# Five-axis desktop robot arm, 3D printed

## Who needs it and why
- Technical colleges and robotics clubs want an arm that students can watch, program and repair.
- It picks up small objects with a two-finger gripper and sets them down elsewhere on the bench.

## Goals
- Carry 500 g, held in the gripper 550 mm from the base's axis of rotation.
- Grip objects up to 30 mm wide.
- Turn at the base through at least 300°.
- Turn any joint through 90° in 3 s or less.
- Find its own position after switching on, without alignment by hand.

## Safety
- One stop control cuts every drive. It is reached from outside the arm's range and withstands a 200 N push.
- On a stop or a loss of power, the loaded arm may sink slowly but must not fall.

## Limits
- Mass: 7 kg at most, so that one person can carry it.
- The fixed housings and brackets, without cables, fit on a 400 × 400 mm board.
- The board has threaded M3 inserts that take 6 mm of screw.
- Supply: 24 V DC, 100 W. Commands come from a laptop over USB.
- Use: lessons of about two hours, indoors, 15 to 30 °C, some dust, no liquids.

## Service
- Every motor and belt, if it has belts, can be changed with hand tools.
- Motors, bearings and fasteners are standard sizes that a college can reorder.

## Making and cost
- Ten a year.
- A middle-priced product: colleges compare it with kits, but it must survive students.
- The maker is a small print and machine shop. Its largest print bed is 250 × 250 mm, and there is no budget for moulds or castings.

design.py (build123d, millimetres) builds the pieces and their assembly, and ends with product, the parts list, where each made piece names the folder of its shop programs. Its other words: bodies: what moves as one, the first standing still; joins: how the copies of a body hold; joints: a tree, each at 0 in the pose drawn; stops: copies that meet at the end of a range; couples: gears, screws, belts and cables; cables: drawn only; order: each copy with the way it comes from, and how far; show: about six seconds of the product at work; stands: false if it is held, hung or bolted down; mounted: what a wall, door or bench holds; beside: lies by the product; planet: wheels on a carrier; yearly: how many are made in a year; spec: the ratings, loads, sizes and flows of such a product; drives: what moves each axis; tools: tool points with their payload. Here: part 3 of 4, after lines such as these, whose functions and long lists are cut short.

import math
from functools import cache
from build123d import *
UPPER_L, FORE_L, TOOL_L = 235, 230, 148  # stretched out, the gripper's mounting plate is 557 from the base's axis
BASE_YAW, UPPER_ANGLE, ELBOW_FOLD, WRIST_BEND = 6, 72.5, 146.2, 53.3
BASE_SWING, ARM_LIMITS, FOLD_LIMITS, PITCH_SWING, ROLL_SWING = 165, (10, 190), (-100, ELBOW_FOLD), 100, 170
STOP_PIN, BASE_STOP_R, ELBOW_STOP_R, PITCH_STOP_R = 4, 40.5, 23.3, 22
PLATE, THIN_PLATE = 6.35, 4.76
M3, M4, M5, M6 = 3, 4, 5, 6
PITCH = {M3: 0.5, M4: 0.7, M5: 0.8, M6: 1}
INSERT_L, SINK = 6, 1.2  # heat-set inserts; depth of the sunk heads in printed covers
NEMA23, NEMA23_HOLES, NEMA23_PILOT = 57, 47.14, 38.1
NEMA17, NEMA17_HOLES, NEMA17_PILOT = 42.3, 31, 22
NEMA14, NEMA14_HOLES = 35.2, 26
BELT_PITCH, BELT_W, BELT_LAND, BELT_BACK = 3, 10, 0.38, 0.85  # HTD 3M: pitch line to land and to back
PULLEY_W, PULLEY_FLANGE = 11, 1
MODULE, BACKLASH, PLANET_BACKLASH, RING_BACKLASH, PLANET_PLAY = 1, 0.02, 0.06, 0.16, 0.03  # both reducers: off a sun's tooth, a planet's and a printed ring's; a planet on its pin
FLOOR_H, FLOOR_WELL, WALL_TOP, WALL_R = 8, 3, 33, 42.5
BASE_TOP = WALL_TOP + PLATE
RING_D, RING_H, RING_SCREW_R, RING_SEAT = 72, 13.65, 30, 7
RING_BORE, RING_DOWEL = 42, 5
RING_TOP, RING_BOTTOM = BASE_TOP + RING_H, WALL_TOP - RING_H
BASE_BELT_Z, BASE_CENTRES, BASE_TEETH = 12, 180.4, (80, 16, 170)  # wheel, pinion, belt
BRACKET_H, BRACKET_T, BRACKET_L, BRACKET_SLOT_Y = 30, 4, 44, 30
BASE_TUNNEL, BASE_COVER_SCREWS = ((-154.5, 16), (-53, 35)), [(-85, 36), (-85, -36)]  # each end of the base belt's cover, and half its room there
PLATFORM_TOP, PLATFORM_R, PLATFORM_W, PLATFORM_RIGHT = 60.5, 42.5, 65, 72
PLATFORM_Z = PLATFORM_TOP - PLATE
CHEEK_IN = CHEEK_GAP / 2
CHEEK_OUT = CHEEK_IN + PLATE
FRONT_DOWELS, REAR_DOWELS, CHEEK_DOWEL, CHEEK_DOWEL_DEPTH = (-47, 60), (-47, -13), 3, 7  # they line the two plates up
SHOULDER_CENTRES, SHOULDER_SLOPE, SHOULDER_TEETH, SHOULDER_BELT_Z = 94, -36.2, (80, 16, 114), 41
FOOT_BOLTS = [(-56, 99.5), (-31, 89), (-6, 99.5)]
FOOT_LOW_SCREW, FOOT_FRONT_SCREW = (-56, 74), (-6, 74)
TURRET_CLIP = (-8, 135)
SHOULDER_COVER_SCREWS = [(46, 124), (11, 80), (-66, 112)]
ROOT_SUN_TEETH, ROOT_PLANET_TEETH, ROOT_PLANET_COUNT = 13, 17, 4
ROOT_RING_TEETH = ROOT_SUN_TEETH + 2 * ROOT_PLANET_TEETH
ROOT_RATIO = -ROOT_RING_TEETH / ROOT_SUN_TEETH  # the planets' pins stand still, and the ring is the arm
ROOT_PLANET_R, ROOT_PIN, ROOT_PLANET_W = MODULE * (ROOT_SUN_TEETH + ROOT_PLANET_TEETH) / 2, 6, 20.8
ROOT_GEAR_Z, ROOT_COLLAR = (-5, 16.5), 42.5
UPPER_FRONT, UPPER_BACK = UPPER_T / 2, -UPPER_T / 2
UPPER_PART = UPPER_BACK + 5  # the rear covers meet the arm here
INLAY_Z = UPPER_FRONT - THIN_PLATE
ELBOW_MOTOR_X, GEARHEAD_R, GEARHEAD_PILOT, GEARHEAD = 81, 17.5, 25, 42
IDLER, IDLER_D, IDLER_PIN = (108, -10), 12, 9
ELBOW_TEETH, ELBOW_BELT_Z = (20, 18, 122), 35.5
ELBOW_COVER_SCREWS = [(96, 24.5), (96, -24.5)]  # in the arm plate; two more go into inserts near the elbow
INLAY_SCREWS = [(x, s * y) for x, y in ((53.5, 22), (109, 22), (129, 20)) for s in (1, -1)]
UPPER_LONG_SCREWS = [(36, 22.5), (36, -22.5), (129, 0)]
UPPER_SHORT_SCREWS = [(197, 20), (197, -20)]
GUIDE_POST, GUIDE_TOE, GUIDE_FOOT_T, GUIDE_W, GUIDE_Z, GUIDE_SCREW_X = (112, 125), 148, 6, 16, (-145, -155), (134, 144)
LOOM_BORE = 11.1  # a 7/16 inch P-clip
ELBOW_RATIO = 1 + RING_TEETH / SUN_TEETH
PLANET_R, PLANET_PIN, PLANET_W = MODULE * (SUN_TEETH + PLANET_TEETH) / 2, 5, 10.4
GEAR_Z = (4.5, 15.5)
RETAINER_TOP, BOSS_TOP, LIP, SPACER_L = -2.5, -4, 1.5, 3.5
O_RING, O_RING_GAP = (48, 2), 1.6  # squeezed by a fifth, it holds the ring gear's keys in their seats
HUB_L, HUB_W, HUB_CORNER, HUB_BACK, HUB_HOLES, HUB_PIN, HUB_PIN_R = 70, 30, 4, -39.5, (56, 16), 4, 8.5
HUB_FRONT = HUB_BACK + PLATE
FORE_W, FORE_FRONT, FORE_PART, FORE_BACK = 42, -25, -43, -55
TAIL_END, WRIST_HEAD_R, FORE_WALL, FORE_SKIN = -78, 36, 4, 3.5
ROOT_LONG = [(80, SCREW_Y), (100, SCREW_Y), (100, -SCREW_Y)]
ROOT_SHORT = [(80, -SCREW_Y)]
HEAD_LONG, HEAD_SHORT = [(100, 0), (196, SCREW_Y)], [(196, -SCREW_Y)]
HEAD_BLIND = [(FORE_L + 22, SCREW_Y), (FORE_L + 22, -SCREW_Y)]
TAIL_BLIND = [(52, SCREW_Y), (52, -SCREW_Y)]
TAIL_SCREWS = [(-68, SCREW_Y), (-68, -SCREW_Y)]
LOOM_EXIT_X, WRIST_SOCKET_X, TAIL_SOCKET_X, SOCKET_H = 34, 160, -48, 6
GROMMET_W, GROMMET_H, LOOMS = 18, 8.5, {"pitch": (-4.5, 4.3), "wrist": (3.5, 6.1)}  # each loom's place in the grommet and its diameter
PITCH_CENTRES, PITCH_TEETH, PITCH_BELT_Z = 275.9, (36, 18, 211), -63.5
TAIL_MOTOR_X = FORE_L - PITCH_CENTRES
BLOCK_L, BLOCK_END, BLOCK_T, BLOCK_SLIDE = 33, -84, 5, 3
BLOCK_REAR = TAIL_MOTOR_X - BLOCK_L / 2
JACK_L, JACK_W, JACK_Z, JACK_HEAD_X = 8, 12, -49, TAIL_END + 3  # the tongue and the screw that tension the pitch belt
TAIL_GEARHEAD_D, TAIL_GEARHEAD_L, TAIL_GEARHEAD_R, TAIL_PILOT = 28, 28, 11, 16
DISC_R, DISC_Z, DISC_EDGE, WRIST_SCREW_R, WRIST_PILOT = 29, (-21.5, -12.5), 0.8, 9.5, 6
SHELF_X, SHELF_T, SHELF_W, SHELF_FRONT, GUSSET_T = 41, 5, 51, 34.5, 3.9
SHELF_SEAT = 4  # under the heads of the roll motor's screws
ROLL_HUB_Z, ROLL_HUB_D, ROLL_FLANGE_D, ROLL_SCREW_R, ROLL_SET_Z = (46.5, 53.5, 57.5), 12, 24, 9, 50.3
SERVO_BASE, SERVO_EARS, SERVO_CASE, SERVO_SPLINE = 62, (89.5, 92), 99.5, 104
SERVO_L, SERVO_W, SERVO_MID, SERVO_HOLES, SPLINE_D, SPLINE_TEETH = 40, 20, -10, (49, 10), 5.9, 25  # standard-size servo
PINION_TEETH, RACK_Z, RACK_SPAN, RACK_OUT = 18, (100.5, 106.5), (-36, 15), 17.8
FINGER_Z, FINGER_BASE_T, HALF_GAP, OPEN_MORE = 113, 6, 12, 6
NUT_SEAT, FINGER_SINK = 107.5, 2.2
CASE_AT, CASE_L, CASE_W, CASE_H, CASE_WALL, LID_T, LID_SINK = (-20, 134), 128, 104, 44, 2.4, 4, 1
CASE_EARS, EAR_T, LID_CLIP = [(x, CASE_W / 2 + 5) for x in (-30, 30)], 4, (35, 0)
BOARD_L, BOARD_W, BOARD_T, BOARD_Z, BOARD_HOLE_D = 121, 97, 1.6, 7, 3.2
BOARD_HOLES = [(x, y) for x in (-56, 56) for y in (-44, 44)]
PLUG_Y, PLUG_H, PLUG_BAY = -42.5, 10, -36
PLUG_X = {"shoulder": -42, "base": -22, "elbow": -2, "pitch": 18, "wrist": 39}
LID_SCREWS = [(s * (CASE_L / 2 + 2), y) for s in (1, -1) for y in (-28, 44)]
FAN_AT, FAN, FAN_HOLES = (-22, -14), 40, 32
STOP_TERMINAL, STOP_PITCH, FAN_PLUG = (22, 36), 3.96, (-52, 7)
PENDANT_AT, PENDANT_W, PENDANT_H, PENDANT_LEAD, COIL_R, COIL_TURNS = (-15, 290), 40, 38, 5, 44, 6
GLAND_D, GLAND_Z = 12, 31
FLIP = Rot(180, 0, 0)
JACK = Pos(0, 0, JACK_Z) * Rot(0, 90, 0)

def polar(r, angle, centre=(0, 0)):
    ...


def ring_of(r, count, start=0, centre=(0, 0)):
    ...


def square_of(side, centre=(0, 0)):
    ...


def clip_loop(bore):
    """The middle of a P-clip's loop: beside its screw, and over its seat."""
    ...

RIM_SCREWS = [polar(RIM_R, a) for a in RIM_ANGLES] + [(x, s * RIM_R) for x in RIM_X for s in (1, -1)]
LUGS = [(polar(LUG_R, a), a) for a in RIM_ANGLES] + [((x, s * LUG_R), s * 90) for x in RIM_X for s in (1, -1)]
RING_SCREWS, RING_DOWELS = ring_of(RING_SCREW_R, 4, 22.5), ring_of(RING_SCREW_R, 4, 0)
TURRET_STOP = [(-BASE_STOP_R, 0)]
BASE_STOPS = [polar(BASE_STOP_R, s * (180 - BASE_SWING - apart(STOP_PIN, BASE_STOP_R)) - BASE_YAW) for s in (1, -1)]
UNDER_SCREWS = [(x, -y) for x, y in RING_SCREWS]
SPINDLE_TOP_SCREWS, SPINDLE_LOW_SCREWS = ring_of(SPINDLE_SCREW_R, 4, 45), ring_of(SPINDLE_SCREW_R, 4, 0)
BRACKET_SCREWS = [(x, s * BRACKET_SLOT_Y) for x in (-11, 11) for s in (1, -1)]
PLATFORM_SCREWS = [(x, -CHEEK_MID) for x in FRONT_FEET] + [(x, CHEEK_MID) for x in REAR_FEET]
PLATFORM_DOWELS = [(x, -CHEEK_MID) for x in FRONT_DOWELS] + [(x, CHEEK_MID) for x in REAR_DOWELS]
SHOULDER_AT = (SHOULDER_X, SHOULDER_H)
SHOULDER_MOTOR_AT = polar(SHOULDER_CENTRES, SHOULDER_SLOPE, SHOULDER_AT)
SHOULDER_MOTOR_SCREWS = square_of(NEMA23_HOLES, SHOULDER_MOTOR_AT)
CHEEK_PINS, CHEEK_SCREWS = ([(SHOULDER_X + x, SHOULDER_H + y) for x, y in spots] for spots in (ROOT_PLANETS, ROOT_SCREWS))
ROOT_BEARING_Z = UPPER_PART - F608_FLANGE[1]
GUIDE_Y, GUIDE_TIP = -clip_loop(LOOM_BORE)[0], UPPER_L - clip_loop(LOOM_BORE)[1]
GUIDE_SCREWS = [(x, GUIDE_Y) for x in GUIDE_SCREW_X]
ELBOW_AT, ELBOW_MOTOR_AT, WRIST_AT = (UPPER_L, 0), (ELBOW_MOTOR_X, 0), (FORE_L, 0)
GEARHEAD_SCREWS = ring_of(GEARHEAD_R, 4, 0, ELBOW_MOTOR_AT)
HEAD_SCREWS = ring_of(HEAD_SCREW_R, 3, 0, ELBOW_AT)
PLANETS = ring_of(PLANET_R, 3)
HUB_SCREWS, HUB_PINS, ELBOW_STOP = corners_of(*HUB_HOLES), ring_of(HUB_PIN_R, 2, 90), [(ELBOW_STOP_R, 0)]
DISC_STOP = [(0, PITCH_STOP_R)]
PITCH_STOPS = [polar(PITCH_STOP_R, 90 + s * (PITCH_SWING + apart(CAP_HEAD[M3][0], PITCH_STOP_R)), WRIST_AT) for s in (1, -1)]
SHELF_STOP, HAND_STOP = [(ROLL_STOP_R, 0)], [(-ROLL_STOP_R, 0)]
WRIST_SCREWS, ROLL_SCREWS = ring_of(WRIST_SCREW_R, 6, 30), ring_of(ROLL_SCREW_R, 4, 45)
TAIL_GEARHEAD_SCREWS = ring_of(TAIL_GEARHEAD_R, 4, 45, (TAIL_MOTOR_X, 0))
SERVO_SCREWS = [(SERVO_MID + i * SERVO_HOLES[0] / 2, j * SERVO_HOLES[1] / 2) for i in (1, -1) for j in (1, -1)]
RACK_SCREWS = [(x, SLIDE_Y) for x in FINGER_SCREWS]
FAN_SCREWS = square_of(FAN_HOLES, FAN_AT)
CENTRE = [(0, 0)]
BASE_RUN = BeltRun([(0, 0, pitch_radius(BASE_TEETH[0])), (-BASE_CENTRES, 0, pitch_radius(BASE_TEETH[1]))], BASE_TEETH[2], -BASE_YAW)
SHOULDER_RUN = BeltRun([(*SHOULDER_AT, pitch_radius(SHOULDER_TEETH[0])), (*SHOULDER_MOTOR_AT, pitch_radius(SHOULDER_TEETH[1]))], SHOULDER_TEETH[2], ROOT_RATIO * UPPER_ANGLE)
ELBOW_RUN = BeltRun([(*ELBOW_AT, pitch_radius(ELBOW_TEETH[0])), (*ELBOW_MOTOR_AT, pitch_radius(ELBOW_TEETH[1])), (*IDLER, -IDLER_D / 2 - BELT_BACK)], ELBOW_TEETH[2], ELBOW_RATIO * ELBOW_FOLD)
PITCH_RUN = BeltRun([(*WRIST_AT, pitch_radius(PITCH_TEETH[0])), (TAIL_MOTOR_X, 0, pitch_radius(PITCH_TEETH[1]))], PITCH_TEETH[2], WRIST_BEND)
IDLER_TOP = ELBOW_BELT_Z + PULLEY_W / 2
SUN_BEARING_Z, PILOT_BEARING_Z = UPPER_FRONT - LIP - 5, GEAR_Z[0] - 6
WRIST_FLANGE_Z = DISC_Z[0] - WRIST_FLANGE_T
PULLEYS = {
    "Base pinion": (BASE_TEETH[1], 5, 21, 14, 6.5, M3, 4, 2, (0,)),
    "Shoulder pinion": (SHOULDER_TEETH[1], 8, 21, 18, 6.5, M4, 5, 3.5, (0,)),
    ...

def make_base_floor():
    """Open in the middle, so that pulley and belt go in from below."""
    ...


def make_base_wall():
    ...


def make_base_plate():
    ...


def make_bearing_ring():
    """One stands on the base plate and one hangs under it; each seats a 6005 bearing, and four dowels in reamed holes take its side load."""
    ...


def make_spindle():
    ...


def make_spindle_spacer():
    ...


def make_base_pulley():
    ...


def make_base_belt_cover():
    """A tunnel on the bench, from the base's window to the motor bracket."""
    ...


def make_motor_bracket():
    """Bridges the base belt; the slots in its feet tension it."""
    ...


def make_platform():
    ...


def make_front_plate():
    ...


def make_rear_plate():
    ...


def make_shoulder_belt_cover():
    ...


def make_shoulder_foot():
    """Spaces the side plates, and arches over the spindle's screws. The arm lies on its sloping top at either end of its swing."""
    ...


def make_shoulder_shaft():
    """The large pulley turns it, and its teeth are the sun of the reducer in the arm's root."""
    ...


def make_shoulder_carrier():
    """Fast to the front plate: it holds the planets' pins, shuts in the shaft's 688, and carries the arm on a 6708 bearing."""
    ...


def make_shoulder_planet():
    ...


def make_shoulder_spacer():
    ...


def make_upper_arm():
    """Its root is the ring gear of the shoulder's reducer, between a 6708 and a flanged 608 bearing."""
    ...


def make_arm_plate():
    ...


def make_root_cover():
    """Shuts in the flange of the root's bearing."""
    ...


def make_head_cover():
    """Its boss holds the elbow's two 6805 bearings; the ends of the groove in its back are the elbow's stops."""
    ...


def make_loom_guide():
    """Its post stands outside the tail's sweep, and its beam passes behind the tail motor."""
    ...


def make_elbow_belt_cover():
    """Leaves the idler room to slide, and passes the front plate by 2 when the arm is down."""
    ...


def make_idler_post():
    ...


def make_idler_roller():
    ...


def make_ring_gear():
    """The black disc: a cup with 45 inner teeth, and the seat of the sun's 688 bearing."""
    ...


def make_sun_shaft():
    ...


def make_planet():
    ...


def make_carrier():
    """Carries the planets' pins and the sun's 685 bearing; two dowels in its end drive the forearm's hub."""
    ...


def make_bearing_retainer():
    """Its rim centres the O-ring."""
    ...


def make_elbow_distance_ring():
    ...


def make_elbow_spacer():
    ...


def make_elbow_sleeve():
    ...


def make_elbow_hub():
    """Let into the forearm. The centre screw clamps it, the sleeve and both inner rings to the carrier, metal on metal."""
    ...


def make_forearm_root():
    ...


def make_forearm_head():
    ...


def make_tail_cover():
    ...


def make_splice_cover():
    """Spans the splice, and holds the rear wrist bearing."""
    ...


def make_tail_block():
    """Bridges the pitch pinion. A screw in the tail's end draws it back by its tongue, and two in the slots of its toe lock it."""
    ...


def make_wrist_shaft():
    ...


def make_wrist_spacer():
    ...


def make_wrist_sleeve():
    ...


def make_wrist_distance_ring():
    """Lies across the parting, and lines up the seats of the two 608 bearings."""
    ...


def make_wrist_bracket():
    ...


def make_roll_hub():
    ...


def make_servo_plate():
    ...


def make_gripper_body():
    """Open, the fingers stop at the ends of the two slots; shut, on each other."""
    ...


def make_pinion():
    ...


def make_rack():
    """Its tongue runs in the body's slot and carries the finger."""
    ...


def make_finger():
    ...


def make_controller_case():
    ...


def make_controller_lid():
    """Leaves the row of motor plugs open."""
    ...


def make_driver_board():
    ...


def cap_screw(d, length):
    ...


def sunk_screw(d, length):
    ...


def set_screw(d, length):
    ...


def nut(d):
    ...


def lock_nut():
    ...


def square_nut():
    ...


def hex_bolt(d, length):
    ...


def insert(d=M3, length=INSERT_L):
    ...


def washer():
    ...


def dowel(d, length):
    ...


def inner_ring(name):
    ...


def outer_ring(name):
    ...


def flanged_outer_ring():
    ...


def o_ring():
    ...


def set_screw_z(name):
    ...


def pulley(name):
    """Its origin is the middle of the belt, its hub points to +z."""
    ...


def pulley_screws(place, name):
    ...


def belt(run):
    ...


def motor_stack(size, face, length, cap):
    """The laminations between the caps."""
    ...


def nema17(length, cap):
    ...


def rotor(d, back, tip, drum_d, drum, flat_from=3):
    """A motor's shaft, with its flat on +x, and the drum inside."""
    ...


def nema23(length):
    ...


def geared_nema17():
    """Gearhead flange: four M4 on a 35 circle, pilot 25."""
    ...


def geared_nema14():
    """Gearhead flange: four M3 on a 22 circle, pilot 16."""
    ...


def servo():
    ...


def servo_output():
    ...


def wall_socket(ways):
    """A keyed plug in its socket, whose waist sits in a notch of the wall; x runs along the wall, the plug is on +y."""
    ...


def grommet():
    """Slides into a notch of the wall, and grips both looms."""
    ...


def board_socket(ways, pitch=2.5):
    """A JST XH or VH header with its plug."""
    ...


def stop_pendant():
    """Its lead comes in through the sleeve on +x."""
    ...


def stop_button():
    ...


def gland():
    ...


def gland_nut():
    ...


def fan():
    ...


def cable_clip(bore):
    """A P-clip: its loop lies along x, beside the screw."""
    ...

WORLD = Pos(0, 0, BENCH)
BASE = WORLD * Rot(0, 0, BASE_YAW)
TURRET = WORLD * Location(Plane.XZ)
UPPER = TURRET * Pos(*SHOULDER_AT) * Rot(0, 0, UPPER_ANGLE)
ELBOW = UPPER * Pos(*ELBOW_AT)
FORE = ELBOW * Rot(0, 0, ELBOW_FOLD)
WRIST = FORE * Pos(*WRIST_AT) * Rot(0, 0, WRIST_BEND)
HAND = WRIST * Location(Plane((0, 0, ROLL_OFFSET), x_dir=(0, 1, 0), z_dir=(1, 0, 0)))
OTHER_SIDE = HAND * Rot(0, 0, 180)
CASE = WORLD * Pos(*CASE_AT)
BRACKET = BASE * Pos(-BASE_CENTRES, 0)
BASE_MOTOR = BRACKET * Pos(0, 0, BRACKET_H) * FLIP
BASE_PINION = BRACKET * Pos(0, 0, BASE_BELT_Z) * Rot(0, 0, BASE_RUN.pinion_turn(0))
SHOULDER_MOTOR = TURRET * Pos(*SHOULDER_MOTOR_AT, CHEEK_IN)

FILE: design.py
SHOULDER_PINION = TURRET * Pos(*SHOULDER_MOTOR_AT, SHOULDER_BELT_Z) * Rot(0, 0, SHOULDER_RUN.pinion_turn(-90)) * FLIP
SHOULDER = TURRET * Pos(*SHOULDER_AT)
SHOULDER_SUN = SHOULDER * Rot(0, 0, ROOT_RATIO * UPPER_ANGLE)
SHOULDER_PULLEY = SHOULDER_SUN * Pos(0, 0, SHOULDER_BELT_Z)
SHOULDER_PLANETS = [SHOULDER * Rot(0, 0, angle) * Pos(ROOT_PLANET_R, 0, ROOT_GEAR_Z[0] + 0.4) * Rot(0, 0, (UPPER_ANGLE - angle) * ROOT_RING_TEETH / ROOT_PLANET_TEETH)
                    for angle in range(0, 360, 360 // ROOT_PLANET_COUNT)]
ELBOW_MOTOR = UPPER * Pos(*ELBOW_MOTOR_AT, INLAY_Z)
ELBOW_PINION = UPPER * Pos(*ELBOW_MOTOR_AT, ELBOW_BELT_Z) * Rot(0, 0, ELBOW_RUN.pinion_turn(180)) * FLIP
SUN = ELBOW * Rot(0, 0, ELBOW_RATIO * ELBOW_FOLD)
ELBOW_PULLEY = SUN * Pos(0, 0, ELBOW_BELT_Z)
TAIL_MOTOR = FORE * Pos(TAIL_MOTOR_X, 0, BLOCK_END)
PITCH_PINION = FORE * Pos(TAIL_MOTOR_X, 0, PITCH_BELT_Z) * Rot(0, 0, PITCH_RUN.pinion_turn(0)) * FLIP
PITCH_PULLEY = WRIST * Pos(0, 0, PITCH_BELT_Z) * FLIP
ROLL_MOTOR = HAND * Pos(0, 0, SHELF_X)
WRIST_SOCKET = FORE * Pos(WRIST_SOCKET_X, (FORE_W - FORE_WALL) / 2, FORE_PART)
TAIL_SOCKET = FORE * Pos(TAIL_SOCKET_X, (FORE_W - FORE_WALL) / 2, FORE_PART)
GUIDE_CLIP = UPPER * Pos(sum(GUIDE_POST) / 2, GUIDE_Y, GUIDE_Z[1]) * Rot(0, 180, 0)
TIP_CLIP = UPPER * Pos(GUIDE_TIP, GUIDE_Y, sum(GUIDE_Z) / 2) * Rot(0, 90, 0)
CLIPS = [GUIDE_CLIP, TURRET * Pos(*TURRET_CLIP, -CHEEK_OUT) * Rot(0, 0, 90) * FLIP, CASE * Pos(*LID_CLIP, CASE_H + LID_T) * Rot(0, 0, 90), TIP_CLIP]
SHOULDER_CLIP, BASE_CLIP = WORLD * Pos(78, 42) * Rot(0, 0, 115), WORLD * Pos(-108, 64) * Rot(0, 0, 35)  # on the bench
SHOULDER_CABLE, MOTOR_CABLE = 6, 4.8
GLAND, PENDANT = CASE * Pos(0, CASE_W / 2, GLAND_Z) * Rot(-90, 0, 0), WORLD * Pos(*PENDANT_AT)
BOARD_TOP = BOARD_Z + BOARD_T

BASE_BEARINGS = [WORLD * Pos(0, 0, z) for z in (RING_TOP - 12, RING_BOTTOM)]
SHOULDER_BEARINGS = [SHOULDER * Pos(0, 0, z) for z in (CHEEK_IN, -CHEEK_IN - 5)]
ELBOW_BEARINGS = [ELBOW * Pos(0, 0, z) for z in (UPPER_BACK + LIP, BOSS_TOP - 7)]
WRIST_BEARINGS = [WRIST * Pos(0, 0, z) for z in (FORE_FRONT - LIP - 7, FORE_BACK + LIP)]


def on(frame, spots, z, piece, flipped=False):
    """Copies of a screw, nut or insert at z; flipped ones point to +z."""
    return [frame * Pos(x, y, z) * Rot(180 * flipped, 0, 0) * piece for x, y in spots]


if __name__ == "__main__":
    bearing_ring, shoulder_planet, planet, rack, finger = make_bearing_ring(), make_shoulder_planet(), make_planet(), make_rack(), make_finger()
    assembly = Compound(children=[
        BASE * make_base_floor(),  # Base floor-1
        BASE * make_base_wall(),  # Base wall-1
        BASE * make_base_plate(),  # Base plate-1
        *on(BASE, RIM_SCREWS, FLOOR_H, insert()),  # Floor insert
        *on(BASE, RIM_SCREWS, BASE_TOP, cap_screw(M3, 35)),  # Rim screw
        *on(BASE, [spot for spot, _ in LUGS], FLOOR_H, cap_screw(M3, 14)),  # Lug screw
        BASE * Pos(0, 0, BASE_TOP) * bearing_ring,  # Bearing ring-1
        BASE * Pos(0, 0, WALL_TOP) * FLIP * bearing_ring,  # Bearing ring-2
        *on(BASE, RING_DOWELS, WALL_TOP + PLATE / 2 - 10, dowel(RING_DOWEL, 20)),  # Ring dowel
        *on(BASE, BASE_STOPS, WALL_TOP, dowel(STOP_PIN, 20)),  # Base stop pin
        *on(BASE, RING_SCREWS, BASE_TOP + RING_SEAT, cap_screw(M3, 12)),  # Ring screw
        *on(BASE, UNDER_SCREWS, WALL_TOP - RING_SEAT, cap_screw(M3, 12), True),  # Ring screw
        *[place * outer_ring("6005") for place in BASE_BEARINGS],  # Base bearing outer
        *[place * inner_ring("6005") for place in BASE_BEARINGS],  # Base bearing inner
        WORLD * make_spindle(),  # Spindle-1
        WORLD * make_spindle_spacer(),  # Spindle spacer-1
        WORLD * make_base_pulley(),  # Base pulley-1
        *on(WORLD, SPINDLE_LOW_SCREWS, BASE_BELT_Z - PULLEY_W / 2 - PULLEY_FLANGE, sunk_screw(M4, 20), True),  # Base pulley screw
        BASE * Pos(0, 0, BASE_BELT_Z) * belt(BASE_RUN),  # Base belt-1
        BASE * make_base_belt_cover(),  # Base belt cover-1
        *on(BASE, BASE_COVER_SCREWS, EAR_T, cap_screw(M3, 10)),  # Base cover screw
        BRACKET * make_motor_bracket(),  # Motor bracket-1
        *on(BRACKET, BRACKET_SCREWS, BRACKET_T, washer()),  # Bracket washer
        *on(BRACKET, BRACKET_SCREWS, BRACKET_T + 0.5, cap_screw(M3, 10)),  # Bracket screw
        BASE_MOTOR * nema17(38, 9),  # Base motor-1
        BASE_MOTOR * motor_stack(NEMA17, 0, 38, 9),  # Base motor stator-1
        BASE_PINION * Pos(0, 0, BRACKET_H - BASE_BELT_Z) * FLIP * rotor(5, -35, 24, 25.6, (-28.5, -9.5)),  # Base motor rotor-1
        *on(BASE_MOTOR, square_of(NEMA17_HOLES), BRACKET_T, cap_screw(M3, 8)),  # Base motor screw
        BASE_PINION * pulley("Base pinion"),  # Base pinion-1
        *pulley_screws(BASE_PINION, "Base pinion"),  # Base pinion screw
        WORLD * make_platform(),  # Platform-1
        *on(WORLD, SPINDLE_TOP_SCREWS, PLATFORM_TOP, cap_screw(M4, 16)),  # Spindle screw
        *on(WORLD, PLATFORM_SCREWS, PLATFORM_Z, sunk_screw(M3, 12), True),  # Platform screw
        *on(WORLD, PLATFORM_DOWELS, PLATFORM_TOP - 6, dowel(CHEEK_DOWEL, 12)),  # Platform dowel
        *on(WORLD, TURRET_STOP, PLATFORM_TOP - 16, dowel(STOP_PIN, 16)),  # Turret stop pin
        TURRET * make_front_plate(),  # Front plate-1
        TURRET * make_rear_plate(),  # Rear plate-1
        TURRET * make_shoulder_foot(),  # Shoulder foot-1
        *on(TURRET, FOOT_BOLTS, -CHEEK_OUT, cap_screw(M3, 65), True),  # Foot bolt
        *on(TURRET, [FOOT_LOW_SCREW], -CHEEK_OUT, cap_screw(M3, 60), True),  # Low foot bolt
        *on(TURRET, [FOOT_FRONT_SCREW], CHEEK_IN, insert()),  # Foot insert
        *on(TURRET, [FOOT_FRONT_SCREW], CHEEK_OUT, cap_screw(M3, 12)),  # Foot screw
        *[place * outer_ring("688") for place in SHOULDER_BEARINGS],  # Shoulder bearing outer
        *[place * inner_ring("688") for place in SHOULDER_BEARINGS],  # Shoulder bearing inner
        SHOULDER_MOTOR * nema23(100),  # Shoulder motor-1
        SHOULDER_PINION * FLIP * Pos(0, 0, CHEEK_IN - SHOULDER_BELT_Z) * rotor(8, -91.5, 21, 37.4, (-81.5, -12.5)),  # Shoulder motor rotor-1
        *on(TURRET, SHOULDER_MOTOR_SCREWS, CHEEK_IN - 5, cap_screw(M4, 16), True),  # Shoulder motor screw
        *on(TURRET, SHOULDER_MOTOR_SCREWS, CHEEK_OUT, nut(M4)),  # Shoulder motor nut
        SHOULDER_PINION * pulley("Shoulder pinion"),  # Shoulder pinion-1
        *pulley_screws(SHOULDER_PINION, "Shoulder pinion"),  # Shoulder pinion screw
        TURRET * Pos(0, 0, SHOULDER_BELT_Z) * belt(SHOULDER_RUN),  # Shoulder belt-1
        TURRET * make_shoulder_belt_cover(),  # Shoulder belt cover-1
        *on(TURRET, SHOULDER_COVER_SCREWS, CHEEK_OUT + EAR_T, cap_screw(M3, 10)),  # Shoulder cover screw
        SHOULDER_PULLEY * pulley("Shoulder pulley"),  # Shoulder pulley-1
        *pulley_screws(SHOULDER_PULLEY, "Shoulder pulley"),  # Shoulder pulley screw
        SHOULDER_SUN * make_shoulder_shaft(),  # Shoulder shaft-1
        SHOULDER_SUN * make_shoulder_spacer(),  # Shoulder spacer-1
        SHOULDER * make_shoulder_carrier(),  # Shoulder carrier-1
        *on(TURRET, CHEEK_SCREWS, CHEEK_OUT, cap_screw(M4, 12)),  # Shoulder carrier screw
        *on(TURRET, CHEEK_PINS, CHEEK_OUT - 35, dowel(ROOT_PIN, 35)),  # Shoulder planet pin
        *[place * shoulder_planet for place in SHOULDER_PLANETS],  # Shoulder planet
        UPPER * Pos(0, 0, ROOT_GEAR_Z[1]) * outer_ring("6708"),  # Arm bearing outer-1
        SHOULDER * Pos(0, 0, ROOT_GEAR_Z[1]) * inner_ring("6708"),  # Arm bearing inner-1
        UPPER * Pos(0, 0, ROOT_BEARING_Z) * flanged_outer_ring(),  # Root bearing outer-1
        SHOULDER_SUN * Pos(0, 0, ROOT_BEARING_Z) * inner_ring("608"),  # Root bearing inner-1
        UPPER * make_upper_arm(),  # Upper arm-1
        UPPER * make_root_cover(),  # Root cover-1
        UPPER * make_head_cover(),  # Head cover-1
        UPPER * make_arm_plate(),  # Arm plate-1

        *on(UPPER, UPPER_LONG_SCREWS + UPPER_SHORT_SCREWS + HEAD_SCREWS, UPPER_PART, insert(), True),  # Arm insert
        *on(UPPER, INLAY_SCREWS + UPPER_LONG_SCREWS, UPPER_BACK + SINK, sunk_screw(M3, 45), True),  # Arm bolt
        *on(UPPER, UPPER_SHORT_SCREWS + HEAD_SCREWS, UPPER_BACK + SINK, sunk_screw(M3, 10), True),  # Head cover screw
        UPPER * make_loom_guide(),  # Loom guide-1
        *on(UPPER, GUIDE_SCREWS, UPPER_BACK, insert(M3, 4), True),  # Guide insert
        *on(UPPER, GUIDE_SCREWS, UPPER_BACK - GUIDE_FOOT_T, cap_screw(M3, 10), True),  # Guide screw
        *[place * insert(M3, 4) for place in (GUIDE_CLIP, CLIPS[2], TIP_CLIP)],  # Clip insert
        *[place * cable_clip(LOOM_BORE) for place in CLIPS],  # Cable clip
        SHOULDER_CLIP * cable_clip(SHOULDER_CABLE),  # Shoulder cable clip-1
        BASE_CLIP * cable_clip(MOTOR_CABLE),  # Base cable clip-1
        *[place * Pos(0, 0, 1) * cap_screw(M3, 6) for place in (*CLIPS, SHOULDER_CLIP, BASE_CLIP)],  # Clip screw
        ELBOW_MOTOR * geared_nema17(),  # Elbow motor-1
        ELBOW_MOTOR * motor_stack(NEMA17, -34, 38, 9),  # Elbow motor stator-1
        ELBOW_PINION * FLIP * Pos(0, 0, INLAY_Z - ELBOW_BELT_Z) * rotor(8, -19, 20, 28.4, (-21.5, -10.5)),  # Elbow motor output-1
        *on(UPPER, GEARHEAD_SCREWS[:1], UPPER_FRONT, cap_screw(M4, 12)),  # Elbow motor screw
        *on(UPPER, GEARHEAD_SCREWS[1:], UPPER_FRONT, sunk_screw(M4, 12)),  # Elbow motor flush screw
        ELBOW_PINION * pulley("Elbow pinion"),  # Elbow pinion-1
        *pulley_screws(ELBOW_PINION, "Elbow pinion"),  # Elbow pinion screw
        UPPER * Pos(*IDLER) * make_idler_post(),  # Idler post-1
        UPPER * Pos(*IDLER) * make_idler_roller(),  # Idler roller-1
        UPPER * Pos(*IDLER, IDLER_TOP) * Rot(0, 0, 30) * hex_bolt(M6, 30),  # Idler bolt-1
        UPPER * Pos(*IDLER, INLAY_Z) * FLIP * square_nut(),  # Idler nut-1
        UPPER * Pos(0, 0, ELBOW_BELT_Z) * belt(ELBOW_RUN),  # Elbow belt-1
        UPPER * make_elbow_belt_cover(),  # Elbow belt cover-1
        *on(UPPER, UPPER_SHORT_SCREWS, UPPER_FRONT, insert()),  # Elbow cover insert
        *on(UPPER, ELBOW_COVER_SCREWS + UPPER_SHORT_SCREWS, UPPER_FRONT + EAR_T, cap_screw(M3, 8)),  # Elbow cover screw
        ELBOW_PULLEY * pulley("Elbow pulley"),  # Elbow pulley-1
        *pulley_screws(ELBOW_PULLEY, "Elbow pulley"),  # Elbow pulley screw
        ELBOW * make_ring_gear(),  # Ring gear-1
        SUN * make_sun_shaft(),  # Sun shaft-1
        ELBOW * Pos(0, 0, SUN_BEARING_Z) * outer_ring("688"),  # Sun bearing outer-1
        ELBOW * Pos(0, 0, SUN_BEARING_Z) * inner_ring("688"),  # Sun bearing inner-1
        ELBOW * Pos(0, 0, PILOT_BEARING_Z) * outer_ring("685"),  # Pilot bearing outer-1
        ELBOW * Pos(0, 0, PILOT_BEARING_Z) * inner_ring("685"),  # Pilot bearing inner-1
        *[FORE * Pos(*spot, GEAR_Z[0] + 0.2) * Rot(0, 0, (1 - ELBOW_RATIO) * ELBOW_FOLD) * planet for spot in PLANETS],  # Planet
        *on(FORE, PLANETS, PILOT_BEARING_Z, dowel(PLANET_PIN, 16)),  # Planet pin
        FORE * make_carrier(),  # Carrier-1
        ELBOW * Pos(0, 0, BOSS_TOP) * make_bearing_retainer(),  # Bearing retainer-1
        ELBOW * Pos(0, 0, RETAINER_TOP + O_RING_GAP / 2) * o_ring(),  # Ring gear O-ring-1
        *[place * outer_ring("6805") for place in ELBOW_BEARINGS],  # Elbow bearing outer
        *[place * inner_ring("6805") for place in ELBOW_BEARINGS],  # Elbow bearing inner
        ELBOW_BEARINGS[1] * Pos(0, 0, -SPACER_L) * make_elbow_spacer(),  # Elbow spacer-1
        ELBOW_BEARINGS[1] * Pos(0, 0, -SPACER_L) * make_elbow_distance_ring(),  # Elbow distance ring-1
        FORE * make_elbow_sleeve(),  # Elbow sleeve-1
        FORE * make_elbow_hub(),  # Elbow hub-1
        *on(FORE, HUB_PINS, HUB_BACK, dowel(HUB_PIN, 16)),  # Hub pin
        *on(FORE, HUB_SCREWS, HUB_FRONT, insert(M4), True),  # Hub insert
        *on(FORE, HUB_SCREWS, HUB_BACK, sunk_screw(M4, 12), True),  # Hub screw
        *on(FORE, ELBOW_STOP, HUB_BACK, dowel(STOP_PIN, 20)),  # Elbow stop pin
        FORE * Pos(0, 0, HUB_BACK) * FLIP * cap_screw(M6, 20),  # Clamp screw-1
        FORE * make_forearm_root(),  # Forearm root-1
        FORE * make_forearm_head(),  # Forearm head-1
        FORE * make_tail_cover(),  # Tail cover-1
        FORE * make_splice_cover(),  # Splice cover-1
        *on(FORE, ROOT_LONG + ROOT_SHORT + TAIL_BLIND + TAIL_SCREWS, FORE_PART, insert(), True),  # Root insert
        *on(FORE, HEAD_LONG + HEAD_SHORT + HEAD_BLIND, FORE_PART, insert(), True),  # Head insert
        *on(FORE, ROOT_LONG + HEAD_LONG, FORE_BACK + SINK, sunk_screw(M3, 35), True),  # Splice bolt
        *on(FORE, ROOT_SHORT + HEAD_SHORT + HEAD_BLIND, FORE_BACK + SINK, sunk_screw(M3, 20), True),  # Splice cover screw
        *on(FORE, TAIL_BLIND, FORE_BACK + SINK, sunk_screw(M3, 20), True),  # Tail cover screw
        WRIST_SOCKET * wall_socket(7),  # Wrist socket-1
        TAIL_SOCKET * wall_socket(4),  # Tail socket-1
        FORE * Pos(LOOM_EXIT_X, (FORE_W - FORE_WALL) / 2, FORE_PART) * grommet(),  # Loom grommet-1
        FORE * make_tail_block(),  # Tail block-1
        *on(FORE, TAIL_SCREWS, FORE_BACK - BLOCK_T, washer(), True),  # Tail washer
        *on(FORE, TAIL_SCREWS, FORE_BACK - BLOCK_T - 0.5, cap_screw(M3, 30), True),  # Tail screw
        FORE * JACK * Pos(0, 0, BLOCK_REAR) * insert(),  # Jack insert-1
        FORE * JACK * Pos(0, 0, JACK_HEAD_X) * FLIP * cap_screw(M3, 14),  # Jack screw-1
        TAIL_MOTOR * geared_nema14(),  # Tail motor-1
        TAIL_MOTOR * motor_stack(NEMA14, -TAIL_GEARHEAD_L, 28, 8),  # Tail motor stator-1
        PITCH_PINION * FLIP * Pos(0, 0, BLOCK_END - PITCH_BELT_Z) * rotor(6, -17, 24, 18.4, (-19.5, -10.5)),  # Tail motor output-1
        *on(FORE, TAIL_GEARHEAD_SCREWS, BLOCK_END + BLOCK_T, sunk_screw(M3, 10)),  # Tail motor screw
        PITCH_PINION * pulley("Pitch pinion"),  # Pitch pinion-1
        *pulley_screws(PITCH_PINION, "Pitch pinion"),  # Pitch pinion screw
        FORE * Pos(0, 0, PITCH_BELT_Z) * belt(PITCH_RUN),  # Pitch belt-1
        PITCH_PULLEY * pulley("Pitch pulley"),  # Pitch pulley-1
        *pulley_screws(PITCH_PULLEY, "Pitch pulley"),  # Pitch pulley screw
        *[place * outer_ring("608") for place in WRIST_BEARINGS],  # Wrist bearing outer
        *[place * inner_ring("608") for place in WRIST_BEARINGS],  # Wrist bearing inner
        FORE * Pos(*WRIST_AT) * make_wrist_distance_ring(),  # Wrist distance ring-1
        *on(FORE, PITCH_STOPS, FORE_FRONT, insert()),  # Pitch stop insert
        *on(WRIST, DISC_STOP, DISC_Z[0], insert(), True),  # Pitch stop insert
        *on(FORE, PITCH_STOPS, FORE_FRONT, cap_screw(M3, 6)),  # Pitch stop screw
        *on(WRIST, DISC_STOP, DISC_Z[0], cap_screw(M3, 6), True),  # Pitch stop screw
        WRIST * make_wrist_sleeve(),  # Wrist sleeve-1
        WRIST * make_wrist_spacer(),  # Wrist spacer-1
        WRIST * make_wrist_shaft(),  # Wrist shaft-1
        WRIST * make_wrist_bracket(),  # Wrist bracket-1
        *on(WRIST, WRIST_SCREWS, DISC_Z[0], insert(), True),  # Wrist insert
        *on(WRIST, WRIST_SCREWS, WRIST_FLANGE_Z, sunk_screw(M3, 8), True),  # Wrist screw
        ROLL_MOTOR * nema17(33, 10),  # Roll motor-1
        ROLL_MOTOR * motor_stack(NEMA17, 0, 33, 10),  # Roll motor stator-1
        ROLL_MOTOR * Rot(0, 0, 90) * rotor(5, -30, 20, 25.6, (-22.5, -10.5)),  # Roll motor rotor-1
        *on(ROLL_MOTOR, square_of(NEMA17_HOLES), SHELF_SEAT, cap_screw(M3, 8)),  # Roll motor screw
        *on(HAND, SHELF_STOP, SHELF_X + SHELF_T, insert(M3, 4)),  # Roll stop insert
        *on(HAND, HAND_STOP, ROLL_HUB_Z[2], insert(M3, 4), True),  # Roll stop insert
        *on(HAND, SHELF_STOP, SHELF_X + 12, set_screw(M3, 12)),  # Roll stop screw
        *on(HAND, HAND_STOP, SERVO_BASE - 12, set_screw(M3, 12), True),  # Roll stop screw
        HAND * make_roll_hub(),  # Roll hub-1
        HAND * Pos(0, 6, ROLL_SET_Z) * Rot(-90, 0, 0) * set_screw(M3, 4),  # Roll hub screw-1
        HAND * make_servo_plate(),  # Servo plate-1
        *on(HAND, ROLL_SCREWS, SERVO_BASE - 0.3, sunk_screw(M3, 8)),  # Servo plate screw
        HAND * servo(),  # Servo-1
        HAND * servo_output(),  # Servo output-1
        *on(HAND, SERVO_SCREWS, ROLL_HUB_Z[2], cap_screw(M3, 55), True),  # Servo bolt
        *on(HAND, SERVO_SCREWS, NUT_SEAT, lock_nut()),  # Servo nut
        HAND * make_gripper_body(),  # Gripper body-1
        HAND * make_pinion(),  # Pinion-1
        HAND * Pos(0, 0, RACK_Z[1]) * cap_screw(M3, 8),  # Pinion screw-1
        *[side * rack for side in (HAND, OTHER_SIDE)],  # Rack
        *[side * finger for side in (HAND, OTHER_SIDE)],  # Finger
        *[c for side in (HAND, OTHER_SIDE) for c in on(side, RACK_SCREWS, RACK_Z[0], insert(M3, 4), True)],  # Rack insert
        *[c for side in (HAND, OTHER_SIDE) for c in on(side, RACK_SCREWS, FINGER_Z + FINGER_BASE_T - FINGER_SINK, sunk_screw(M3, 20))],  # Finger screw
        CASE * make_controller_case(),  # Controller case-1
        *on(CASE, CASE_EARS, EAR_T, cap_screw(M3, 10)),  # Case screw
        CASE * make_controller_lid(),  # Controller lid-1
        CASE * Pos(0, 0, BOARD_Z) * make_driver_board(),  # Driver board-1
        *on(CASE, BOARD_HOLES, BOARD_Z, insert(M3, 4)),  # Board insert
        *on(CASE, BOARD_HOLES, BOARD_TOP, cap_screw(M3, 6)),  # Board screw
        *on(CASE, LID_SCREWS, CASE_H, insert()),  # Lid insert
        *on(CASE, LID_SCREWS, CASE_H + LID_T - LID_SINK, sunk_screw(M3, 8)),  # Lid screw
        *on(CASE, [(PLUG_X[k], PLUG_Y) for k in ("shoulder", "base", "elbow", "pitch")], BOARD_TOP, board_socket(4)),  # Motor socket
        CASE * Pos(PLUG_X["wrist"], PLUG_Y, BOARD_TOP) * board_socket(7),  # Hand socket-1
        CASE * Pos(*STOP_TERMINAL, BOARD_TOP) * board_socket(2, STOP_PITCH),  # Stop socket-1
        CASE * Pos(*FAN_PLUG, BOARD_TOP) * board_socket(2),  # Fan socket-1
        GLAND * gland(),  # Stop lead gland-1
        GLAND * Pos(0, 0, -CASE_WALL) * FLIP * gland_nut(),  # Gland nut-1
        PENDANT * stop_pendant(),  # Stop pendant-1
        PENDANT * Pos(0, 0, PENDANT_H) * stop_button(),  # Stop button-1
        CASE * Pos(*FAN_AT, CASE_H) * fan(),  # Fan-1
        *on(CASE, FAN_SCREWS, CASE_H + LID_T - LID_SINK, sunk_screw(M3, 16)),  # Fan screw
        *on(CASE, FAN_SCREWS, CASE_H - 10, nut(M3), True),  # Fan nut
    ])


# ================================================================ the product
def at(frame, x=0, y=0, z=0):
    return [round(v, 4) for v in (frame * Pos(x, y, z)).position]


def way(frame, x=0, y=0, z=0):
    return [round(v, 6) for v in ((frame * Pos(x, y, z)).position - frame.position).normalized()]


def copies(*names):
    """Copies by name: "Pin" is Pin-1, ("Pin", 3) is Pin-1 to Pin-3, and "Pin-2" is itself."""
    out = []
    for name in names:
        out += [f"{name[0]}-{k + 1}" for k in range(name[1])] if isinstance(name, tuple) else [name if name[0] == "@" or name[-2] == "-" else f"{name}-1"]
    return out


def made(material, finish, *names):
    return {name: {"folder": name.lower().replace(" ", "_"), "material": material, "finish": finish} for name in names}


def bought(size, *names, **more):
    plated = {"finish": "zinc steel"} if size.startswith(("ISO4762", "ISO10642")) else {}
    return {name: {"bought": size, **plated, **more} for name in names}


def tapped(spots, d, z0, z1):
    return [{"male": False, "d": d, "pitch": PITCH[d], "from": [x, y, z0], "to": [x, y, z1]} for x, y in spots]


def bought_pulley(name, grams):
    teeth, bore, _, hub_d, _, screw, *_, angles = PULLEYS[name]
    z = set_screw_z(name)
    threads = [{"male": False, "d": screw, "pitch": PITCH[screw], "from": [*polar(hub_d / 2, a), z], "to": [*polar(bore / 2, a), z]} for a in angles]
    return bought(f"HTD 3M pulley, {teeth} teeth, bore {bore}", name, material="aluminium 6061-T6", finish="aluminium", grams=grams, threads=threads)


def bought_motor(title, name, moving, grams, threads):
    return {**bought(title, name, material="aluminium A380", finish="aluminium", grams=grams[0], threads=threads),
            **bought(title, f"{name} stator", material="electrical steel M400-50A", finish="black paint", grams=grams[1]),
            **bought(title, f"{name} {moving}", material="steel C45", finish="steel", grams=grams[2])}


def hinge(name, parent, frame, limits=None, z=0):
    return {"name": name, "type": "hinge", "on": parent, "moves": BODY_OF.get(name, name), "at": at(frame, z=z), "axis": way(frame, z=1), **({"range": limits} if limits else {})}


def put(frame, direction, travel, *names):
    return {"put": copies(*names), "from": way(frame, *direction), "travel": travel}


def put_group(frame, direction, travel, name):
    return {"put": [f"@{name}"], "from": way(frame, *direction), "travel": travel}


def group(name, first, *steps):
    return {"group": name, "steps": [{"put": copies(*first)}, *steps]}


def wound(name):
    return {"put": copies(name), "in_place": "wound"}


def cable(d, finish, *points):
    """Each point: body, frame, place and direction in that frame."""
    return {"d": d, "finish": finish, "through": [[body, at(frame, *place), way(frame, *direction)] for body, frame, place, direction in points]}


def plugged(name, x=0):
    return "frame", CASE, (PLUG_X[name] + x, PLUG_Y, BOARD_TOP + PLUG_H), (0, 0, -1)


FRONT, BACK, ALONG = (0, 0, 1), (0, 0, -1), (1, 0, 0)
BODY_OF = {"base": "turret", "shoulder": "upper arm", "elbow": "forearm", "pitch": "wrist", "roll": "hand", "grip": "pinion"}
WHITE, BLACK, GREEN = "#e6e6ea plastic", "#17181a plastic", "#56c02b plastic"
RANGES = {"base": [-BASE_SWING, BASE_SWING], "shoulder": [angle - UPPER_ANGLE for angle in ARM_LIMITS], "elbow": [angle - ELBOW_FOLD for angle in FOLD_LIMITS],
          "pitch": [-PITCH_SWING - WRIST_BEND, PITCH_SWING - WRIST_BEND], "roll": [-ROLL_SWING, ROLL_SWING]}
# The moving half of each axis's stops, and what it meets at the low and at the high end
STOPS = {"base": ("Turret stop pin-1", "Base stop pin-1", "Base stop pin-2"), "shoulder": ("Upper arm-1", "Shoulder foot-1", "Shoulder foot-1"),
         "elbow": ("Elbow stop pin-1", "Head cover-1", "Head cover-1"), "pitch": ("Pitch stop screw-3", "Pitch stop screw-2", "Pitch stop screw-1"),
         "roll": ("Roll stop screw-2", "Roll stop screw-1", "Roll stop screw-1")}
RACK_RATIO = math.pi * MODULE * PINION_TEETH / 360
SHOULDER_MOTOR_NAME = "NEMA 23 stepper motor 57 x 100, 2.5 N m, 2 A"
SERVO_NAME = "standard servo 20 kg cm, 6 V"
STOP_NAME = "hand-held latching stop switch, 24 V 5 A, with 1.8 m of lead"

# Rails: 24 V, 5 A from a desktop supply at the board's jack, through a 5 A fuse that a diode blows if the supply is reversed.
#   The stop button passes it on to the five drivers, all three relays and the 6 V, 3 A converter of the servo, so that it cuts every drive.
#   The Nano has a 9 V, 0.5 A converter ahead of the button.
# Drivers A2 to A6 are TMC2209 modules with heat sinks, 2 A. Over D6, D7 and D10 the Nano sets their current, halves that of base, pitch and roll at rest,
#   and reads their stall signal: each axis finds its zero by running softly onto a stop, and a stall in work halts the arm.
# Shoulder motor, run at 1 A: driver A2, relay K1, socket J2, its own black cable (4 x 0.5 mm2).
# Elbow motor, run at 0.8 A: driver A4, relay K2, socket J4, its own cable (4 x 0.34 mm2).
#   K1, K2 and the tail motor's K3 are held in by the Nano's D9. At a stop, a reset or a loss of supply they drop and short the windings: the loaded joints then sink at about 6 to 7 degrees a second.
# Base motor, 1.5 A: driver A3, socket J3, its own cable (4 x 0.34 mm2).
# Tail motor, run at 0.5 A: driver A5, relay K3, socket J5, pitch loom (4 x 0.25 mm2), tail socket, four leads.
# Roll motor, 0.8 A: driver A6, socket J6 pins 1-4, hand loom (7 x 0.34 mm2), wrist socket, four leads.
# Servo, 2.2 A stalled: 6 V rail and the Nano's D12, socket J6 pins 5-7, hand loom, wrist socket, flat lead.
#   Its return runs through a shunt that the Nano's analogue input 7 reads, and the fingers stop closing at 0.7 A, which is 0.6 N m.
# Stop button: socket J7, its own lead (2 x 0.75 mm2) through a gland. Fan, 24 V: socket J8, ahead of the stop button.
LEAD_COLOURS = ("#c9b42a", "#b3283c", "#27418f", "#1f6b55")
JACKET_END = (-32, 74, 3.3)
IN_CLIP = {"elbow": (-2.7, 1.6), "pitch": (-1.9, -2.8), "wrist": (2.5, 0)}  # each cable's place in the bundle


def clipped(body, clip, bore, run, x=0, y=0):
    """Straight through a clip, along its x (run = 1) or against it."""
    side, level = clip_loop(bore)
    return [(body, clip, (run * end, side + x, level + y), (run, 0, 0)) for end in (-8, 8)]


def to_controller(plug):
    """From the turret's clip, round a loop long enough for the base's whole turn, and back over the lid, under the shoulder motor's sweep."""
    x, y = IN_CLIP[plug]
    return [*clipped("turret", CLIPS[1], LOOM_BORE, -1, x, y),
            ("turret", WORLD, (4 + 1.5 * x, 75, 100 + 1.5 * y), (0, 1, 0)),
            ("frame", WORLD, (4 + 1.5 * x, 150, 124 + 1.5 * y), (0, 1, 0.4)),
            ("frame", WORLD, (4 + 1.5 * x, 215, 136 + 1.5 * y), (0, 1, -0.2)),
            ("frame", WORLD, (4 + 1.5 * x, 252 + 1.5 * y, 96), BACK),
            ("frame", WORLD, (4 + 1.5 * x, 205, 56 - 1.5 * y), (0, -1, -0.1)),
            *clipped("frame", CLIPS[2], LOOM_BORE, -1, -x, -y),
            ("frame", CASE, (PLUG_X[plug] + (24 - PLUG_X[plug]) / 5, PLUG_Y + 7, 51.5), ((PLUG_X[plug] - 24) / 25, -1, -0.6)),
            ("frame", CASE, (PLUG_X[plug], PLUG_Y, 34), BACK), plugged(plug)]


def down_the_arm(loom):
    """Out of the forearm, round the pitch belt and along the elbow's axis, where the fold only twists it; then down the guide, and round a loop behind the shoulder."""
    x, y = IN_CLIP[loom]
    exit_x, level = LOOM_EXIT_X + LOOMS[loom][0], GUIDE_Z[1] - clip_loop(LOOM_BORE)[1] - y
    return [("forearm", FORE, (exit_x, FORE_W / 2 - FORE_WALL - 1, LOOM_Z), (0, 1, 0)),
            ("forearm", FORE, (exit_x, FORE_W / 2 + 2, LOOM_Z), (0, 1, 0)),
            ("forearm", FORE, (exit_x - 6, 42, -68), (-0.4, 0, -1)),
            ("forearm", FORE, (exit_x - 22, 20, -98), (-0.5, -0.9, -1)),
            *clipped("upper arm", TIP_CLIP, LOOM_BORE, 1, x, y),
            ("upper arm", UPPER, (UPPER_L - 20, x, level - 17), (-1, 0, 0)),
            ("upper arm", UPPER, (160, x, level - 2), (-1, 0, 0.1)),
            *clipped("upper arm", GUIDE_CLIP, LOOM_BORE, 1, x, y),
            ("upper arm", UPPER, (66, x - 4, level - 18), (-1, -0.1, -0.4)),
            ("turret", WORLD, (-8 + 1.5 * x, 160, 158 - 2 * y), (0.1, -1, -0.15)),
            ("turret", WORLD, (3.5 + 1.5 * x, 62, 168 + 1.5 * y), (0, -1, -0.1))]


def stop_lead():
    """From the gland into a coil round the pendant."""
    turns = [("frame", PENDANT, (*polar(COIL_R, 90 * k - 90), PENDANT_LEAD * (k / 4 + 0.5) + 0.1 * k), (*polar(1, 90 * k), 0.02)) for k in range(4 * COIL_TURNS + 1)]
    return [("frame", GLAND, (0, 0, -10), FRONT), ("frame", GLAND, (0, 0, 24), FRONT), ("frame", PENDANT, (-24, -COIL_R - 16, 12), (0, 0.6, -1)), *turns,
            ("frame", PENDANT, (COIL_R, -16, PENDANT_LEAD * COIL_TURNS + 7), (0, 1, 0)), ("frame", PENDANT, (PENDANT_W / 2 + 5, 0, PENDANT_LEAD * COIL_TURNS), (-1, 0, 0))]


LOOM_Z = FORE_PART - GROMMET_H / 2
CABLES = [
    # Its loop on the bench lets the base turn.
    cable(SHOULDER_CABLE, "black rubber",
          ("turret", SHOULDER_MOTOR, (0, NEMA23 / 2 + 5, -82), FRONT), ("turret", WORLD, (55, 16, 126), (0.4, -1, 0)), ("turret", WORLD, (74, -10, 122), (0.7, -0.7, -0.3)),
          ("turret", WORLD, (86, -31, 103), (0.3, -0.6, -0.8)), ("turret", WORLD, (92, -51, 72), (0.1, -0.4, -1)), ("frame", WORLD, (89, -67, 32), (-0.4, -0.5, -1)),
          ("frame", WORLD, (71, -86, 10), (-1, -0.7, -0.4)), ("frame", WORLD, (30, -114, 3.3), (-1, -0.65, 0)), ("frame", WORLD, (-42, -142, 3.3), (-1, 0, 0)),
          ("frame", WORLD, (-100, -126, 3.3), (-1, 0.6, 0)), ("frame", WORLD, (-114, -99, 3.3), (0, 1, 0)), ("frame", WORLD, (-86, -76, 3.3), ALONG),
          *[("frame", WORLD, (*polar(72, angle), 3.3), (*polar(1, angle + 90), 0)) for angle in (-90, -50, -10)],
          *clipped("frame", SHOULDER_CLIP, SHOULDER_CABLE, 1), ("frame", WORLD, (30, 71, 3.3), (-1, 0.25, 0)), ("frame", WORLD, JACKET_END, (-1, 0, 0))),
    *[cable(1.6, f"{colour} plastic",
            ("frame", WORLD, (JACKET_END[0], JACKET_END[1] + 1.7 * (k % 2) - 0.85, JACKET_END[2] + 1.7 * (k // 2) - 0.85), (-1, 0, 0)),
            ("frame", CASE, (PLUG_X["shoulder"] + 2.5 * k - 1, PLUG_Y - 17, 17), (-0.3, 0, 1)),
            ("frame", CASE, (PLUG_X["shoulder"] + 2.5 * k - 3.75, PLUG_Y - 8, 31), (0, 1, 0)), plugged("shoulder", 2.5 * k - 3.75)) for k, colour in enumerate(LEAD_COLOURS)],
    cable(MOTOR_CABLE, "black rubber",
          ("frame", BRACKET, (0, NEMA17 / 2, BRACKET_H + 33), (0, 1, 0)), ("frame", BRACKET, (8, 48, 35), (0.4, 0.3, -1)), ("frame", WORLD, (-142, 54, 2.5), (1, 0.3, 0)),
          *clipped("frame", BASE_CLIP, MOTOR_CABLE, 1), ("frame", CASE, (-CASE_L / 2 - 8, PLUG_Y, 26), FRONT),
          ("frame", CASE, (PLUG_X["shoulder"] - 8, PLUG_Y, CASE_H + 8), ALONG), ("frame", CASE, (PLUG_X["base"], PLUG_Y, 30), BACK), plugged("base")),
    cable(MOTOR_CABLE, "black rubber",
          ("upper arm", ELBOW_MOTOR, (-NEMA17 / 2, 0, -67), (-1, 0, 0)), ("upper arm", UPPER, (44, 0, -72), (0, 0, -1)),
          ("turret", WORLD, (-14, 104, 186), (0.2, 0, -1)), ("turret", WORLD, (-2, 62, 172), (0.1, -1, -0.1)), *to_controller("elbow")),
    cable(LOOMS["pitch"][1], "black rubber",
          ("forearm", TAIL_SOCKET, (0, -FORE_WALL / 2 - 4, -SOCKET_H / 2), (0, -1, 0)), ("forearm", FORE, (TAIL_SOCKET_X + 14, 0, LOOM_Z), ALONG),
          ("forearm", FORE, (-6, 8.5, LOOM_Z - 1.2), (1, 0.1, 0)), ("forearm", FORE, (16, 4, LOOM_Z - 1.2), ALONG), *down_the_arm("pitch"), *to_controller("pitch")),
    cable(LOOMS["wrist"][1], "black rubber",
          ("forearm", WRIST_SOCKET, (0, -FORE_WALL / 2 - 4, -SOCKET_H / 2), (0, -1, 0)), ("forearm", FORE, (WRIST_SOCKET_X - 17, -4, LOOM_Z), (-1, 0, 0)),
          ("forearm", FORE, (106, 7.5, LOOM_Z), (-1, 0, 0)), ("forearm", FORE, (94, 7.5, LOOM_Z), (-1, 0, 0)), ("forearm", FORE, (57, -3, LOOM_Z), (-1, 0, 0)), *down_the_arm("wrist"), *to_controller("wrist")),
    *[cable(1.3, f"{colour} plastic",
            ("forearm", TAIL_MOTOR, (-NEMA14 / 2, 1.5 * k - 2.25, -TAIL_GEARHEAD_L - 24), (-1, 0, 0)), ("forearm", FORE, (-72 - k, 13 + 2 * k, -105), (-0.2, 0.5, 1)),
            ("forearm", FORE, (-90 + 2.5 * k, 38 + 2 * k, -62), (0, 1, 0.8)), ("forearm", FORE, (-66 + k, 47 + 2 * k, -53), (1, 0.6, 0)),
            ("forearm", FORE, (-47 - 2 * k, 63 - 2.5 * k, -50), (1, 0, 0)), ("forearm", FORE, (-38 - 2.5 * k, 46, -47), (-0.4, -1, 0)),
            ("forearm", TAIL_SOCKET, (3.75 - 2.5 * k, FORE_WALL / 2 + 5, -SOCKET_H / 2), (0, -1, 0))) for k, colour in enumerate(LEAD_COLOURS)],
    *[cable(1.3, f"{colour} plastic",
            ("wrist", ROLL_MOTOR, (NEMA17 / 2, 1.5 * k - 2.25, -28), ALONG), ("wrist", HAND, (31 + k % 2, 1.5 * k - 2.25, 28), FRONT),
            ("wrist", HAND, (30 + k, 1.5 * k - 2.25, 62), (0.3, 0, 1)), ("forearm", WORLD, (-88 + k, 14 + 2 * k, 126 + 2 * k), (1, 1, -0.3)),
            ("forearm", WORLD, (-70 + k, 46 + k, 122 + 2 * k), (0.4, 1, 0.5)), ("forearm", WORLD, (-54 + k, 54 + k, 190), (0, 0, 1)), ("forearm", WRIST_SOCKET, (7.5 - 2.5 * k, FORE_WALL / 2 + 5, -SOCKET_H / 2), (0, -1, 0)))
      for k, colour in enumerate(("#1a1a1a", *LEAD_COLOURS[1:]))],
    cable(1.5, "#7a2a30 plastic",
          ("hand", HAND, (SERVO_MID + SERVO_L / 2, 0, SERVO_BASE + 4), ALONG), ("hand", HAND, (26, 0, SERVO_BASE + 5), (1, 0, 0.3)),
          ("forearm", WORLD, (-86, 6, 116), (0.4, 1, -1)), ("forearm", WORLD, (-70, 44, 108), (0.8, 0.6, 0.6)), ("forearm", WORLD, (-50, 50, 190), (0.1, 0, 1)),
          ("forearm", WRIST_SOCKET, (-5, FORE_WALL / 2 + 5, -SOCKET_H / 2), (0, -1, 0))),
    cable(PENDANT_LEAD, "black rubber", *stop_lead()),
    *[cable(1.8, "red plastic",
            ("frame", GLAND, (x / 2, 0, -10), BACK), ("frame", CASE, (12, STOP_TERMINAL[1] - 3 - x, GLAND_Z), ALONG),
            ("frame", CASE, (STOP_TERMINAL[0] - x, STOP_TERMINAL[1], BOARD_TOP + PLUG_H), BACK)) for x in (-2, 2)],
    *[cable(1.2, f"{colour} plastic",
            ("frame", CASE, (FAN_AT[0] - FAN / 2, FAN_AT[1] + 15 + x, CASE_H - 5), (-1, 0, 0)), ("frame", CASE, (FAN_PLUG[0] - x, FAN_PLUG[1], BOARD_TOP + PLUG_H), BACK))
      for x, colour in ((-1.25, "red"), (1.25, "black"))],
]

product = {
    "name": "Desktop robot arm",
    "yearly": 10,
    "pieces": {
        **made("PLA", BLACK, "Base floor", "Base wall", "Bearing ring", "Bearing retainer", "Elbow distance ring"),
        **made("PA12", BLACK, "Base pulley"),
        **made("ASA", BLACK, "Motor bracket"),
        **made("PETG", BLACK, "Shoulder foot", "Ring gear", "Controller case", "Controller lid", "Base belt cover", "Shoulder belt cover", "Elbow belt cover"),
        **made("PLA", WHITE, "Forearm root", "Forearm head", "Tail cover", "Splice cover"),
        **made("PETG", WHITE, "Upper arm", "Root cover", "Head cover", "Loom guide", "Servo plate"),
        **made("ASA", WHITE, "Tail block"),
        **made("PETG", GREEN, "Wrist bracket", "Gripper body"),
        **made("PLA", GREEN, "Rack", "Finger"),
        **made("brass C360", "brass", "Pinion"),
        **made("aluminium 6061-T6", "aluminium", "Base plate", "Platform", "Front plate", "Rear plate", "Arm plate", "Spindle", "Spindle spacer",
               "Shoulder carrier", "Shoulder spacer", "Carrier", "Elbow spacer", "Elbow sleeve", "Elbow hub", "Wrist distance ring",
               "Wrist sleeve", "Wrist spacer", "Roll hub"),
        **made("alloy steel 42CrMo4", "steel", "Shoulder shaft"),
        **made("steel C45", "steel", "Sun shaft", "Wrist shaft"),
        **made("stainless steel 303", "stainless steel", "Idler post"),
        **made("acetal (POM)", BLACK, "Planet", "Shoulder planet"),
        **made("acetal (POM)", "#c4c6c8 plastic", "Idler roller"),
        **made("FR4", "green", "Driver board"),
        **bought_motor("NEMA 17 stepper motor 42 x 38, 0.42 N m, 1.5 A", "Base motor", "rotor", (70, 150, 60), tapped(square_of(NEMA17_HOLES), M3, 0, -5)),
        **bought(SHOULDER_MOTOR_NAME, "Shoulder motor", material="electrical steel M400-50A", finish="#202224 paint", grams=1000),
        **bought(SHOULDER_MOTOR_NAME, "Shoulder motor rotor", material="steel C45", finish="steel", grams=350),
        **bought_motor("NEMA 17 stepper motor 0.42 N m, 1.5 A, with 10:1 planetary gearhead", "Elbow motor", "output", (270, 210, 60), tapped(ring_of(GEARHEAD_R, 4), M4, 0, -9)),

        **bought_motor("NEMA 14 stepper motor 0.125 N m, 1 A, with 27:1 planetary gearhead", "Tail motor", "output", (125, 95, 30), tapped(ring_of(TAIL_GEARHEAD_R, 4, 45), M3, 0, -7)),
        **bought_motor("NEMA 17 stepper motor 42 x 33, 0.26 N m, 0.8 A", "Roll motor", "rotor", (75, 100, 45), tapped(square_of(NEMA17_HOLES), M3, 0, -5)),
        **bought(SERVO_NAME, "Servo", material="PA6-GF30", finish="#16222c plastic", grams=54),
        **bought(SERVO_NAME, "Servo output", material="brass C360", finish="brass", grams=6, threads=tapped(CENTRE, M3, SERVO_SPLINE, SERVO_SPLINE - 7)),
        **bought_pulley("Base pinion", 8), **bought_pulley("Shoulder pinion", 8), **bought_pulley("Shoulder pulley", 150), **bought_pulley("Elbow pinion", 9),
        **bought_pulley("Elbow pulley", 12), **bought_pulley("Pitch pinion", 9), **bought_pulley("Pitch pulley", 34),
        **{f"{name} belt": {"bought": f"toothed belt HTD 3M-{run.teeth * BELT_PITCH}-{BELT_W}", "material": "rubber", "finish": "black rubber", "grams": round(0.075 * run.teeth)}
           for name, run in (("Base", BASE_RUN), ("Shoulder", SHOULDER_RUN), ("Elbow", ELBOW_RUN), ("Pitch", PITCH_RUN))},
